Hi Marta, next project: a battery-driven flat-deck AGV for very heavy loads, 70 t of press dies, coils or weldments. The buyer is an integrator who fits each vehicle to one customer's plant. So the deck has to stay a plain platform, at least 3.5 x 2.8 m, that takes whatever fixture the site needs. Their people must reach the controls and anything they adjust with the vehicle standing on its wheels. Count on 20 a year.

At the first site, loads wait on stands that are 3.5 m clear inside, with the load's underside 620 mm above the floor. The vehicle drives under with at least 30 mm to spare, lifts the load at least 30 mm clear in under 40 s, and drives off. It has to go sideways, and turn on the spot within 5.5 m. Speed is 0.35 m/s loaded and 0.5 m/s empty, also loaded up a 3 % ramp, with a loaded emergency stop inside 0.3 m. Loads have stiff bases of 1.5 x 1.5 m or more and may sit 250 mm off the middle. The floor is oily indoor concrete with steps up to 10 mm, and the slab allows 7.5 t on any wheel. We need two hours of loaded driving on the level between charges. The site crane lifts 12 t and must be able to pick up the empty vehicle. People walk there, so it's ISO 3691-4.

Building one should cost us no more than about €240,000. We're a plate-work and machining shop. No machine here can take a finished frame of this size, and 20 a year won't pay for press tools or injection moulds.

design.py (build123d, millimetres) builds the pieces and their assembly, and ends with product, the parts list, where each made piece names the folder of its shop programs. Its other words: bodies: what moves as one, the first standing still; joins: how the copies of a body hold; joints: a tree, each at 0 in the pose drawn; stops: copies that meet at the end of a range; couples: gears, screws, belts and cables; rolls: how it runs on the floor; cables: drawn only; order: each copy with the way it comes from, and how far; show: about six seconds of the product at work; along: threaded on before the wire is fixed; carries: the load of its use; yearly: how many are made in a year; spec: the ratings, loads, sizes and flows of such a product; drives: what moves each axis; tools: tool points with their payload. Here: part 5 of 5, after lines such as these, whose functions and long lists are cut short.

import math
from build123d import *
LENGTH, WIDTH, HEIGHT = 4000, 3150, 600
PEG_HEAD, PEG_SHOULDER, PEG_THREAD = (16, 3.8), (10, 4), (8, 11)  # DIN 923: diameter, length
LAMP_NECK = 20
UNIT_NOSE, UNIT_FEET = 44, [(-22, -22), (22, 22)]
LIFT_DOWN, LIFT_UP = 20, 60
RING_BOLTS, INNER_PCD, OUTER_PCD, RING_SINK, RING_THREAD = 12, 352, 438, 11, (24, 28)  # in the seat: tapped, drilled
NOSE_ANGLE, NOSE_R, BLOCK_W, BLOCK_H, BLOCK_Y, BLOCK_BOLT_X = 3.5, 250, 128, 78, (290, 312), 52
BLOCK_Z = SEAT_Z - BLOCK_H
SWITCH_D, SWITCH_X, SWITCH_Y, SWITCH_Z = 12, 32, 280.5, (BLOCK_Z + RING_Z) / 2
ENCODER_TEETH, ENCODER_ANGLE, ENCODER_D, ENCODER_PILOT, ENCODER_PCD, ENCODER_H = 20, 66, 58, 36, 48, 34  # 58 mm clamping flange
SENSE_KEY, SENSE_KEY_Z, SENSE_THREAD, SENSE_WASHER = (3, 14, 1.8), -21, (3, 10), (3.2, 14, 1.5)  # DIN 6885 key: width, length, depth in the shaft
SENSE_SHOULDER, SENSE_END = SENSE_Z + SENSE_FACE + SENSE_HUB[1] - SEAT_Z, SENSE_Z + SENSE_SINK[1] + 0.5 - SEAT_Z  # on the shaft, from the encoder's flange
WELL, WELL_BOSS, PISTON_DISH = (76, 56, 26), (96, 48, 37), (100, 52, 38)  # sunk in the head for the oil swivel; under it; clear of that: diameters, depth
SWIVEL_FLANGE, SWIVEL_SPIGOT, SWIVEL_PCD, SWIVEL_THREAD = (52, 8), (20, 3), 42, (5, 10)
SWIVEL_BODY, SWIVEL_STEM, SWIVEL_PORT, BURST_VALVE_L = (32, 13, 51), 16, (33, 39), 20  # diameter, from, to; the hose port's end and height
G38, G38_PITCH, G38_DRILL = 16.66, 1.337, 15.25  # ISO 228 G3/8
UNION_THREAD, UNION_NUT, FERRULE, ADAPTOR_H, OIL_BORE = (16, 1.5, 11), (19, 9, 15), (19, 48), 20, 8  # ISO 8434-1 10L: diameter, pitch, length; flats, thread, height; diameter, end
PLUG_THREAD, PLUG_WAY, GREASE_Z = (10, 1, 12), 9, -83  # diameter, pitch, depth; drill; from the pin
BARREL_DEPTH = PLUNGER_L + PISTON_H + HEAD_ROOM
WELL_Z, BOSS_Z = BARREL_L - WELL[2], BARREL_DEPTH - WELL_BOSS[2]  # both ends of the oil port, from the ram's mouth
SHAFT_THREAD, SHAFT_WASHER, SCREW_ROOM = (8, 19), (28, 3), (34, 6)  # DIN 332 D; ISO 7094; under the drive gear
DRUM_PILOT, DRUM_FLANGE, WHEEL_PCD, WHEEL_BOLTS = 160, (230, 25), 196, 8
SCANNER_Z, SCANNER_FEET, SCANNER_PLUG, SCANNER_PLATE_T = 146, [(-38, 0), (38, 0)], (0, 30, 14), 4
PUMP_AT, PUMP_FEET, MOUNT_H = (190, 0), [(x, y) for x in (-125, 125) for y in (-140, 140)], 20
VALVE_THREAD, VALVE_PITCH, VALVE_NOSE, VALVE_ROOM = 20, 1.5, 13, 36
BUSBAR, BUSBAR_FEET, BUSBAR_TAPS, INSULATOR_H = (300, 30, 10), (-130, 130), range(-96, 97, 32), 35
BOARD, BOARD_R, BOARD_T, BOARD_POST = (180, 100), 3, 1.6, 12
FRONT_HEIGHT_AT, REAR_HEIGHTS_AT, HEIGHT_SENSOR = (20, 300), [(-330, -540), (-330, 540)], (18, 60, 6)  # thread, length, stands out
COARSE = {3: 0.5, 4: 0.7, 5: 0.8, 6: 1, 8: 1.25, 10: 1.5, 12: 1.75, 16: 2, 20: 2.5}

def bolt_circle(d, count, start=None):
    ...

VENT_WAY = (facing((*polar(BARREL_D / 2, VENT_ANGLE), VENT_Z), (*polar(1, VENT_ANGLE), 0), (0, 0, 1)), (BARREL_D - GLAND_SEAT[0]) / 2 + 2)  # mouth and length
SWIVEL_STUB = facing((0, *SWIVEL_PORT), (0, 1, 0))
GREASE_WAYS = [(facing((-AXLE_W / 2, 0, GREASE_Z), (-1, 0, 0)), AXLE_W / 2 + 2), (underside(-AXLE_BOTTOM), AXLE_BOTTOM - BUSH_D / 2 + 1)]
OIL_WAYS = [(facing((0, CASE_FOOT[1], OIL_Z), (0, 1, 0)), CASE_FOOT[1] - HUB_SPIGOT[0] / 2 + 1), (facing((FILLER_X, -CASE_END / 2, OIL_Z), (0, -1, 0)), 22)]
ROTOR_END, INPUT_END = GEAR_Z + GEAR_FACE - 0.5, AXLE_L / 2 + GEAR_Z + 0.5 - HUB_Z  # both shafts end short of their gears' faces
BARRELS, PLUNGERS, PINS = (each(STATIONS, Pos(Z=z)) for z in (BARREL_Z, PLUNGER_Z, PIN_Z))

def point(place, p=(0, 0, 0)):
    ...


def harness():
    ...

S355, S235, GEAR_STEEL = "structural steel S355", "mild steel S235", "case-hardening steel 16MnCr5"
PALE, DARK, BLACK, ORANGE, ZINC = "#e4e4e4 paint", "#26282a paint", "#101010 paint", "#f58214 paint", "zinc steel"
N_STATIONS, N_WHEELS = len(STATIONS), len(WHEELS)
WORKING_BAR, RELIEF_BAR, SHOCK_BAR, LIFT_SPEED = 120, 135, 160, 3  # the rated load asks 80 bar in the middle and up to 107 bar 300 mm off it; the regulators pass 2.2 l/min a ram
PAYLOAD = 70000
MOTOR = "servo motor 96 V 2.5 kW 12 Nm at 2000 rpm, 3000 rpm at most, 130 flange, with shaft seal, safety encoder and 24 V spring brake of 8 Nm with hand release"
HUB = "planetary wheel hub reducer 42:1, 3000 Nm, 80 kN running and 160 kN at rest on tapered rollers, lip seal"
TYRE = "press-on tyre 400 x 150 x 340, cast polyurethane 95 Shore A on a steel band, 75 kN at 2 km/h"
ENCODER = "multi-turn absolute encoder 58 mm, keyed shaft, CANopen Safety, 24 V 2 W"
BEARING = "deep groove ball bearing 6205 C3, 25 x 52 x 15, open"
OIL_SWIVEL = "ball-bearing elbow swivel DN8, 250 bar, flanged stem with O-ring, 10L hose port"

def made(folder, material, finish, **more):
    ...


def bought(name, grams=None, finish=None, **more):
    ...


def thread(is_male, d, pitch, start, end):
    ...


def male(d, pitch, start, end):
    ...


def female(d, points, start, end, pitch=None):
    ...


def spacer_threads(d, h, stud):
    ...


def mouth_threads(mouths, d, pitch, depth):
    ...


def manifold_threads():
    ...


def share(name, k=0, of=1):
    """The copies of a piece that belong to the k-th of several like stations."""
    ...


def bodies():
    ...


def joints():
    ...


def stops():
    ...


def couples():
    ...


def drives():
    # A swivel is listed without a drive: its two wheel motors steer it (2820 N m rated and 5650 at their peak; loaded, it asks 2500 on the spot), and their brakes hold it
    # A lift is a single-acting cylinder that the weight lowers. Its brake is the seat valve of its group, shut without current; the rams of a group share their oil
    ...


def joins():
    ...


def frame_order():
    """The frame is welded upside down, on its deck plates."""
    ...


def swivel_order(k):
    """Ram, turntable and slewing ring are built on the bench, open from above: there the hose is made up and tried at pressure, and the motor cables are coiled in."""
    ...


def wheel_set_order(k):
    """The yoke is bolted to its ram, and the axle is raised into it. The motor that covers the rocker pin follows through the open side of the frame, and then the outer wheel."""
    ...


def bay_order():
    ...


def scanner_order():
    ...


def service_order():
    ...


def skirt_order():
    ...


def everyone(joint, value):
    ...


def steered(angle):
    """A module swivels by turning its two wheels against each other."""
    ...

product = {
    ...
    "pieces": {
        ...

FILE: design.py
        "Strap screw": bought("ISO4762 M8x20"),
        "Side panel": made("side_panel", S235, ORANGE),
        "Service panel": made("service_panel", S235, ORANGE),
        "Front panel": made("front_panel", S235, ORANGE),
        "Rear panel": made("rear_panel", S235, ORANGE),
        "Corner bracket": made("corner_bracket", "steel DC01", ORANGE),
        "Stop cup": made("stop_cup", "PA12", "red plastic"),
        "Stop button": bought("emergency stop button 22 mm, two NC contacts 24 V 6 A", 60, "#c01818 plastic", threads=[male(22, 1.5, 0, -18)]),
        "Stop sign": made("stop_sign", "aluminium 5052-H32", "#d4dc28 paint"),
        "Sounder": bought("panel sounder 24 V 2 W 85 dB", 120, "#7a1010 plastic", threads=[male(22, 1.5, 0, -12)]),
        "Key switch": bought("key switch 22 mm, two poles 24 V 6 A, with legend ring", 70, "black plastic", threads=[male(22, 1.5, 0, -16)]),
        "Button nut": bought("lock nut M22 x 1.5", 10, "zinc steel", threads=female(22, [(0, 0)], 0, 6, 1.5)),
        "Side lamp": bought("amber LED marker lamp 24 V 1 W", 40, "#f5e030 plastic", threads=[male(LAMP_NECK, 1.5, 0, -20)]),
        "Corner lamp": bought("LED signal lamp 24 V 3 W", 60, "#e8ee40 plastic", threads=[male(LAMP_NECK, 1.5, 0, -20)]),
        "Lamp nut": bought("ISO4035 M20x1.5"),
        "Panel peg": bought("shoulder screw DIN 923 M8 x 4", 13, ZINC, threads=[male(PEG_THREAD[0], COARSE[8], 0, -PEG_THREAD[1])]),
        "Foot screw": bought("ISO7380 M8x20"),
        "Service bracket": made("service_bracket", S235, ZINC),
        "Service bracket screw": bought("ISO4762 M8x20"),
        "Service cup": made("service_cup", "PA12", "black plastic"),
        "Isolator": bought("battery isolator switch 500 A 150 V, lockable", 650, "red plastic", threads=female(6, UNIT_FEET, 0, 12)),
        "Charging socket": bought("charging socket 100 A 150 V, two poles and two pilot pins that part first, with two NC contacts that the plug opens, touch-safe, with cap", 300, "black plastic", threads=female(6, UNIT_FEET, 0, 12)),
        "Service screw": bought("ISO7380 M6x16"),
        "Pendant socket": bought("panel socket 22 mm with cap, for a pendant with enabling switch and for 24 V 25 A", 70, "nickel", threads=[male(22, 1.5, 0, -18)]),
        "Reset button": bought("push button 22 mm, one NO contact 24 V", 40, "blue plastic", threads=[male(22, 1.5, 0, -18)]),
        "Service transit": bought("split cable transit plate 130 x 170, with seven grommet inserts", 240, "black plastic"),
        "Service transit screw": bought("ISO4762 M6x16"),
        "Ring inner": bought("four-point slewing bearing 488 x 316 x 56, sealed, outer gear m4 z120", 16500, "steel"),
        "Ring outer": bought("four-point slewing bearing 488 x 316 x 56, sealed, outer gear m4 z120", 19500, "steel", threads=female(16, bolt_circle(OUTER_PCD, RING_BOLTS), 0, 32)),
        "Ring bolt": bought("ISO4762 M16x60"),
        "Turntable": made("turntable", S355, BLACK),
        "Turntable bolt": bought("ISO4762 M16x60"),
        "Turntable grommet": bought("split oval grommet 70 x 30 x 33, with a slanted way of 16", 65, "black rubber", material="rubber NBR"),
        "Stop block": made("stop_block", S355, ZINC, threads=[thread(False, SWITCH_D, 1, (s * SWITCH_X, BLOCK_Y[1], SWITCH_Z - BLOCK_Z), (s * SWITCH_X, BLOCK_Y[0], SWITCH_Z - BLOCK_Z)) for s in (-1, 1)]),
        "Block bolt": bought("ISO4762 M10x100"),
        "Limit switch": bought("inductive proximity switch M12 x 1, 24 V, 4 mm", 40, "nickel", threads=[male(12, 1, 0, 50)]),
        "Switch nut": bought("ISO4035 M12x1"),
        "Encoder plate": made("encoder_plate", S235, ZINC),
        "Encoder plate screw": bought("ISO7380 M6x12"),
        "Encoder": bought(ENCODER, 260, "aluminium", threads=female(4, bolt_circle(ENCODER_PCD, 3), 0, 8)),
        "Encoder shaft": bought(ENCODER, 40, "steel", threads=female(SENSE_THREAD[0], [(0, 0)], SENSE_END, SENSE_END + SENSE_THREAD[1])),
        "Encoder screw": bought("ISO4762 M4x10"),
        "Encoder key": bought("parallel key DIN 6885 A 3 x 3 x 14", 1, "steel"),
        "Encoder pinion": made("encoder_pinion", "steel C45", "blackened steel"),
        "Pinion washer": bought("shaft end washer 3.2 x 14 x 1.5", 2, ZINC),
        "Pinion screw": bought("ISO4762 M3x10"),
        "Barrel": made("barrel", "ductile iron", BLACK, threads=female(G38, [(0, 0)], WELL_Z - SWIVEL_SPIGOT[1] - 1, BOSS_Z, G38_PITCH) + mouth_threads([VENT_WAY], *PLUG_THREAD)),
        "Barrel bolt": bought("ISO4762 M20x55"),
        "Burst valve": bought("hose-burst valve insert G3/8, 350 bar", 15, ZINC, threads=[male(G38, G38_PITCH, 0, -BURST_VALVE_L)]),
        "Oil swivel": bought(OIL_SWIVEL, 160, ZINC),
        "Swivel head": bought(OIL_SWIVEL, 210, ZINC, threads=[thread(True, *UNION_THREAD[:2], SWIVEL_STUB.origin, SWIVEL_STUB.offset(-UNION_THREAD[2]).origin)]),
        "Swivel screw": bought("ISO4762 M5x16"),
        "Ram breather": bought("sintered breather M10 x 1, taper thread", 14, "brass", threads=[male(10, 1, 0, -8)]),
        "Gland": made("gland", "steel C45", "blackened steel"),
        "Gland screw": bought("ISO4762 M6x20"),
        "Wiper": bought("wiper ring 110 x 120 x 6", 12, "black rubber", material="rubber NBR"),
        "Guide band": bought("split guide band 25 x 1.5, for a rod of 110", 17, "brown plastic", material="phenolic laminate", flexible=True),
        "Guide column": made("guide_column", "alloy steel 42CrMo4", "chrome"),
        "Stop washer": made("stop_washer", "alloy steel 42CrMo4", "blackened steel"),
        "Column bolt": bought("ISO4762 M20x300"),
        "Plunger": made("plunger", "alloy steel 42CrMo4", "chrome"),
        "Piston": made("piston", "steel C45", "steel"),
        "Piston seal": bought("U-cup piston seal 125 x 110 x 10, 250 bar", 25, "black rubber", material="rubber NBR"),
        "Piston band": bought("split guide band 25 x 1.5, for a bore of 125", 19, "brown plastic", material="phenolic laminate", flexible=True),
        "Spigot O-ring": bought("ORING 65x3", material="rubber NBR"),
        "Piston bolt": bought("ISO4762 M20x80"),
        "Yoke": made("yoke", S355, BLACK),
        "Guide bush": bought("wrapped plain bush 40 x 44 x 25, steel with a PTFE lining", 60, "bronze"),
        "Plunger bolt": bought("ISO4762 M16x45"),
        "Rocker pin": made("rocker_pin", "alloy steel 42CrMo4", "steel"),
        "Pin screw": bought("ISO4762 M10x35"),
        "Axle beam": made("axle_beam", S355, BLACK, threads=mouth_threads(GREASE_WAYS, *PLUG_THREAD)),
        "Rocker bush": made("rocker_bush", "phosphor bronze", "bronze"),
        "Grease nipple": bought("grease nipple DIN 71412 A M10 x 1", 8, ZINC, threads=[male(10, 1, 0, -5.5)]),
        "Grease plug": bought("screw plug DIN 906 M10 x 1", 4, ZINC, threads=[male(10, 1, 0, -8)]),
        "Case dowel": bought("ISO2338 16x40"),
        "Gear case": made("gear_case", "ductile iron", BLACK, threads=mouth_threads(OIL_WAYS, *PLUG_THREAD)),
        "Drain plug": bought("screw plug DIN 906 M10 x 1", 4, ZINC, threads=[male(10, 1, 0, -8)]),
        "Breather": bought("filler and breather plug M10 x 1, taper thread", 14, "brass", threads=[male(10, 1, 0, -8)]),
        "Case bolt": bought("ISO4762 M16x45"),
        "Idler pin": made("idler_pin", "steel C45", "steel"),
        "Bearing inner": bought(BEARING, 50, "steel"),
        "Bearing outer": bought(BEARING, 80, "steel"),
        "Idler": made("idler", GEAR_STEEL, "steel"),
        "Idler circlip": bought("circlip DIN 472 52 x 2", 9, "blackened steel", material="spring steel", flexible=True),
        "Motor": bought(MOTOR, 11000, "dark grey paint"),
        "Motor rotor": bought(MOTOR, 4000, "steel", threads=female(SHAFT_THREAD[0], [(0, 0)], ROTOR_END, ROTOR_END - SHAFT_THREAD[1])),
        "Motor screw": bought("ISO4762 M8x25"),
        "Pinion key": bought("parallel key DIN 6885 A 6 x 6 x 16", 5, "steel"),
        "Pinion": made("pinion", GEAR_STEEL, "steel"),
        "Gear cover": made("gear_cover", S235, BLACK),
        "Cover screw": bought("ISO7380 M8x20"),
        "Hub spindle": bought(HUB, 22000, "dark grey paint"),
        "Hub drum": bought(HUB, 18000, "dark grey paint", threads=female(16, bolt_circle(WHEEL_PCD, WHEEL_BOLTS), 0, -DRUM_FLANGE[1] - 4)),
        "Hub input": bought(HUB, 900, "steel", threads=female(SHAFT_THREAD[0], [(0, 0)], INPUT_END, INPUT_END + SHAFT_THREAD[1])),
        "Gear key": bought("parallel key DIN 6885 A 6 x 6 x 16", 5, "steel"),
        "Drive gear": made("drive_gear", GEAR_STEEL, "steel"),
        "Shaft washer": bought("large washer ISO 7094, 9 x 28 x 3", 13, ZINC),
        "Shaft screw": bought("ISO7380 M8x16"),
        "Hub bolt": bought("ISO4762 M16x55"),
        "Tie bolt": bought("ISO4762 M16x120"),
        "Rim": made("rim", "ductile iron", "#8a5a1e paint"),
        "Tyre band": bought(TYRE, 10300, "#8a5a1e paint"),
        "Tread": bought(TYRE, 4800, "#e8e0bc rubber", material="TPU"),
        "Wheel bolt": bought("ISO4762 M16x45"),
        "Servo drive": bought("dual servo drive 96 V, 2 x 30 A rated, 2 x 60 A peak, fused, with chopper, two-channel safe torque off, separate 24 V inlets for its logic and for its two brake outputs, and CANopen Safety", 5200, "aluminium"),
        "Drive screw": bought("ISO4762 M8x20"),
        "Junction box": bought("junction box 24 V, twelve M12 ports and a trunk plug", 450, "yellow plastic"),
        "Junction screw": bought("ISO4762 M6x12"),
        "Cable comb": bought("split cable comb for six leads of 5 mm", 70, "black plastic"),
        "Comb screw": bought("ISO4762 M6x12"),
        "Loom grommet": bought("split multi-cable grommet 130 x 55 in a screw-on frame", 200, "black plastic"),
        "Grommet screw": bought("ISO4762 M6x16"),
        "Bay transit": bought("split cable transit plate 340 x 140, with grommet inserts", 600, "black plastic"),
        "Chain cleat": bought("split cable transit plate 110 x 170, with six grommet inserts", 200, "black plastic"),
        "Transit screw": bought("ISO4762 M6x16"),
        "Trunk grommet": bought("open grommet 70 x 60 x 25", 35, "black rubber", material="rubber NBR"),
        "Lead grommet": bought("split grommet 25 x 6 x 25", 15, "black rubber", material="rubber NBR"),
        "Scanner bracket": made("scanner_bracket", S235, ZINC),
        "Bracket screw": bought("ISO4762 M8x20"),
        "Scanner": bought("safety laser scanner 270 degrees, 9 m, 128 fields switched over its safe bus, 24 V 4 W", 670, "black plastic", threads=female(5, SCANNER_FEET, 0, -10)),
        "Scanner screw": bought("ISO4762 M5x12"),
        "Battery tray": made("battery_tray", S235, DARK),
        "Tray bush": bought("rubber collar bush 18 x 30 x 7, collar 44 x 5", 10, "black rubber", material="rubber NBR"),
        "Tray sleeve": bought("flanged steel sleeve 10.5 x 18 x 12 for a collar bush, flange 44", 50, ZINC),
        "Tray screw": bought("ISO7380 M10x30"),
        "Battery": bought("lithium iron phosphate battery 51.2 V 300 Ah, 450 A, for two in series, with fuse, protection, thermistors, insulation monitor, CAN and touch-safe plugs", 200000, "#2e7d3a paint"),
        "Battery screw": bought("ISO4762 M8x12"),
        "Pump tray": made("pump_tray", S235, DARK),
        "Rubber mount": bought("anti-vibration bobbin 40 x 20, M8 stud and M8 thread", 60, "black rubber", threads=spacer_threads(8, MOUNT_H, 8)),
        "Power unit": bought("hydraulic power unit 96 V 5.5 kW, 20 l/min, 15 l tank, with relay, check valve, relief valve at 135 bar and 24 V lowering valve with hand override", 62000, "#30507a paint"),
        "Pump screw": bought("ISO4762 M8x12"),
        "Manifold": made("manifold", "aluminium 6061-T6", "aluminium", threads=manifold_threads()),
        "Manifold washer": bought("ISO7089 M8"),
        "Manifold bolt": bought("ISO4762 M8x90"),
        "Flow regulator": bought("pressure-compensated flow regulator cartridge M20 x 1.5, both ways, 2 to 12 l/min", 160, ZINC, threads=[male(VALVE_THREAD, VALVE_PITCH, 0, -12)]),
        "Lift valve": bought("solenoid seat valve cartridge M20 x 1.5, 24 V 20 W, normally shut both ways, with hand override", 380, "black plastic", threads=[male(VALVE_THREAD, VALVE_PITCH, 0, -12)]),
        "Relief valve": bought("poppet relief valve cartridge M20 x 1.5, 160 bar, tight when shut", 170, ZINC, threads=[male(VALVE_THREAD, VALVE_PITCH, 0, -12)]),
        "Gallery plug": bought("screw plug DIN 908 G3/8 with sealing ring", 22, ZINC, threads=[male(G38, G38_PITCH, 0, -12)]),
        "Pressure sensor": bought("pressure sensor G3/8, 250 bar, 24 V, CANopen", 90, "stainless steel", threads=[male(G38, G38_PITCH, 0, -12)]),
        "Port adaptor": bought("straight stud adaptor ISO 8434-1, G3/8 with sealing ring to 10L", 45, ZINC, threads=[male(G38, G38_PITCH, 0, -12), male(*UNION_THREAD[:2], ADAPTOR_H, ADAPTOR_H - UNION_THREAD[2])]),
        "Hose fitting": bought("crimped hose end DN8 with swivel nut 10L and O-ring cone", 70, ZINC, threads=female(UNION_THREAD[0], [(0, 0)], -UNION_NUT[1], 0, UNION_THREAD[1])),
        "Floor camera": bought("floor line and code camera 24 V 3 W, reads at 60 to 180 mm, CANopen", 220, "black plastic"),
        "Camera screw": bought("ISO4762 M6x10"),
        "Height sensor": bought("laser distance sensor M18 x 1, 30 to 300 mm, 24 V 1 W, CANopen", 60, "nickel", threads=[male(HEIGHT_SENSOR[0], 1, 0, HEIGHT_SENSOR[1])]),
        "Sensor nut": bought("lock nut M18 x 1", 7, "nickel", threads=female(HEIGHT_SENSOR[0], [(0, 0)], 0, 4, 1)),
        "Control tray": made("control_tray", S235, DARK),
        "Main fuse": bought("fuse 450 A 150 V in its holder", 350, "black plastic"),
        "Fuse block": bought("covered fuse block 150 V, two linked studs and four bolt-in fuses to 125 A", 380, "black plastic"),
        "Brake relay": bought("safety relay unit, two channels with coils of 24 V 1.2 W, force-guided contacts 24 V 16 A", 350, "yellow plastic"),
        "Contactor": bought("contactor 500 A 150 V, coil 24 V 2 W, with mirror contact", 450, "black plastic"),
        "Precharge unit": bought("precharge resistor 47 ohm 100 W, with its relay, coil 24 V 1 W", 180, "brass"),
        "Converter": bought("isolated DC converter 96 V to 24 V, 40 A, with four fused outputs and a fused inlet for an outside 24 V", 2800, "aluminium"),
        "Insulator": bought("busbar insulator 35 mm, M8 stud and M8 thread", 60, "red plastic", threads=spacer_threads(8, INSULATOR_H, 8)),
        "Busbar": made("busbar", "copper", "copper"),
        "Busbar screw": bought("ISO4762 M8x25"),

        "Cable lug": bought("crimped cable lug M8", 6, "tinned copper"),
        "Terminal screw": bought("ISO4762 M8x12"),
        "Charging contact": bought("charging contact plate, two poles of 125 A and two pilots", 1100, "copper"),
        "Contact screw": bought("ISO7380 M6x12"),
        "Navigation computer": bought("fanless navigation computer 24 V 30 W", 1800, "dark grey paint"),
        "Inertial unit": bought("inertial unit 24 V 1 W", 120, "#30507a paint"),
        "Unit screw": bought("ISO4762 M6x10"),
        "Aerial": bought("low-profile aerial 2.4 and 5 GHz", 80, "black plastic", threads=[male(LAMP_NECK, 1.5, 0, -20)]),
        "Control box": made("control_box", S235, "light grey paint"),
        "Box screw": bought("ISO7380 M6x16"),
        "Cable entry": bought("split cable entry with nineteen grommets", 250, "black plastic"),
        "Entry screw": bought("ISO4762 M5x10"),
        "Rail": bought("mounting rail EN 60715 35 x 7.5", 120, ZINC),
        "Rail screw": bought("ISO7380 M5x8"),
        "Safety controller": bought("safety controller PL e with safe speed and angle monitoring, 24 V 6 W, with rail clip", 550, "yellow plastic"),
        "Motion controller": bought("motion controller, CANopen, 24 V 8 W, with rail clip", 600, "grey plastic"),
        "Wireless client": bought("wireless client 24 V 5 W, with rail clip", 350, "dark grey plastic"),
        "Board post": bought("hexagon spacer M3 x 12, stud and thread", 3, "brass", threads=spacer_threads(3, BOARD_POST, 5)),
        "IO board": made("io_board", "FR4", "green plastic"),
        "Board screw": bought("ISO4762 M3x8"),
        "Control lid": made("control_lid", "steel DC01", "light grey paint"),
        "Lid screw": bought("ISO7380 M6x16"),
    },
    "bodies": bodies(),
    "joins": joins(),
    "joints": joints(),
    "stops": stops(),
    "couples": couples(),
    "drives": drives(),
    "tools": [{"on": "Centre strip-1", "at": [0, 0, HEIGHT], "payload_kg": PAYLOAD}],
    "rolls": {"along": [1, 0, 0], "wheels": [[f"wheel {n}", f"Tread-{n}"] for n in range(1, N_WHEELS + 1)]},
    # The rated load stands on 1.2 x 1.2 m or more about the middle, or on sleepers over the webs.
    "carries": [{"on": [*share("Main plate"), "Centre strip-1"], "newtons": round(PAYLOAD * 9.81, -3)}],
    # 102.4 V rail, insulated from the frame: two packs in series, 300 Ah; 450 A fuse, lockable isolator in the service recess, two contactors in series, busbars; 95 mm2 for 125 C.
    #   At 0.4 m/s, 2 % rolling drag and 81 % from pack to floor, 80 t draw 76 A on the level and 189 A on 3 %; all sixteen motors at their rated power, to which the drives limit them, 434 A.
    #   Each side's four dual drives hang in a chain on the bars. A drive gives each of its motors 26 A, 55 A peak, through one hybrid cable (4 x 4 mm2, brake, encoder) with M23 plugs.
    #   Every thinner lead begins at a fuse. Block behind the isolator: charging socket 100 A (35 mm2), charging shoes 125 A (35 mm2), converter 16 A (10 mm2), precharge 10 A (4 mm2).
    #   Block behind the plus bar: power unit 80 A (35 mm2; it takes 63 A through its own relay), the other end of the precharge 10 A.
    # Charging: each shoe has a contactor of its own, and the socket's plus a third. Their coils are fed from behind the stop buttons, through two outputs of the safety controller, which reads all three mirror contacts.
    #   The shoes' coils return through the dock's pilots, so both shoes are dead off the dock, after a stop, and with any one contact welded or output shorted. The socket's coil hangs on the plug's pilot pins, which part first.
    #   A plug in the socket also opens both channels of the stop circuit: drives and pump are dead, and the brakes on, until it is out.
    # 24 V rails: the converter, 40 A, has four outputs, 25 A in all. Brakes: 16 x 0.6 A, 15 A fuse. Logic of each side's four drives with their encoders and limit switches: 4 x 15 W, 2.5 A, 7.5 A fuse, in a chain of 2 x 1.5 mm2.
    #   IO board: 10 A, 15 A fuse, 2 x 2.5 mm2. There one 7.5 A fuse feeds pump relay and valves (4.5 A), and another the controllers, junction boxes, lamps and coils (5 A), so a valve's fault leaves the safety controller alive.
    #   The motion controller passes 42 W on, in their signal leads, to the front floor camera and height sensor, and the navigation computer with its inertial unit and wireless client.
    #   IO board outputs: five contactor coils, precharge relay, both coils of the brake relay, pump relay, lowering valve, four lift valves, side lamps, corner lamps, sounders.
    #   Swivel encoder and both limit switches of a module: inputs of its drive. Mirror contacts of contactors and brake relay: safety controller, through the board. Reset button and pendant: safety controller.
    #   CANopen: drives, packs, front floor camera and height sensor at the motion controller; the chain of four pressure sensors, rear floor camera and height sensors through the pump junction box.
    #   The four scanners, one a side, hang on the safety controller's safe bus in both trunks. It picks their fields by the wheels' safe speeds and the swivels' safe angles; under a stand they are narrow and the speed is 0.1 m/s.
    # Stop circuit: four buttons, the key switch, the safety controller and the charging socket in series, two channels, hold the board's two force-guided relays; these feed the brake relay, the drive contactors, pump relay and valves.
    #   The brake relay's contacts lie in series in the brakes' only supply, and singly in the two safe-torque-off lines; the yellow chain takes all three to every drive.
    #   So a trip drops the spring brakes whatever the motors feed back (67 kN: 80 t stop from 0.4 m/s in 0.1 m, and stand on 3 %), stops the pump and shuts the lift valves, until the reset button is pressed.
    # Static: the tyres insulate, so two trailing straps lead the frame's charge to the floor, each through its eye, its screw and a bare thread.
    # Oil: to raise, the pump runs and the lift valves open; to lower, the lowering valve opens with them. Each group's regulator holds 3 mm/s both ways, whatever its load, so no group feeds another.
    #   With the valves shut the deck stands on four groups, 2100 x 2250 apart. The three height sensors end either move and keep the deck level; the four pressures keep both diagonals equally loaded, and the frame untwisted.
    #   Lifting and travel are barred above 120 bar in any group, and when the pressures put the centre of gravity over 600 mm off the middle; so far, the lightest group still has a fifth of its share.
    #   70 t may stand 300 mm off the middle, any way: 107 bar, 67 kN on a wheel. A relief valve behind each lift valve caps a wheel at 98 kN.
    # With flat packs: feed 24 V into the pendant socket, which also closes the charging socket's contactor, and lower the deck and lift the brakes from the pendant. Valves and brakes also open by hand.
    #   To tow: take off the side panels, bar each module straight, run its lock screw into the turntable, and screw hoist rings into the girders' flanges. The end panels stay on, and the stop circuit whole.
    # Service, on its wheels: behind the front panel lie the control box, and beside it fuses, converter and computer; behind the rear panel the manifold.
    # Of the cables only the run is drawn, and of a lug only its eye; the ties between the transit plates are left off
    "cables": harness(),
    # Screws from M10 up are of class 10.9; all from M5 up go in with threadlocker.
    "order": [*frame_order(), *scanner_order(), *[step for k in range(N_STATIONS) for step in swivel_order(k) + wheel_set_order(k)], *bay_order(), *service_order(), *skirt_order()],
    "show": [{"move": everyone("lift", -LIFT_DOWN), "seconds": 0.6}, {"move": {"roll": 1200}, "seconds": 1.4}, {"move": everyone("lift", 0), "seconds": 0.6},
             {"move": steered(90), "seconds": 1.2}, {"move": steered(0), "seconds": 1.2}, {"move": {"roll": 0}, "seconds": 1.4}],
    "spec": {"size": [LENGTH, WIDTH, HEIGHT], "grams": 10_000_000, "volts": 102.4, "loads": [{"in": "Barrel-1", "bar": SHOCK_BAR}],
             "flows": [{"of": "hydraulic oil", "bar": RELIEF_BAR, "in": point(BARRELS[0], (0, 0, WELL_Z)), "out": point(BARRELS[0], (PISTON_DISH[0] / 2, 0, BARREL_DEPTH - LIFT_DOWN / 2)), "bore": 8}]},
}
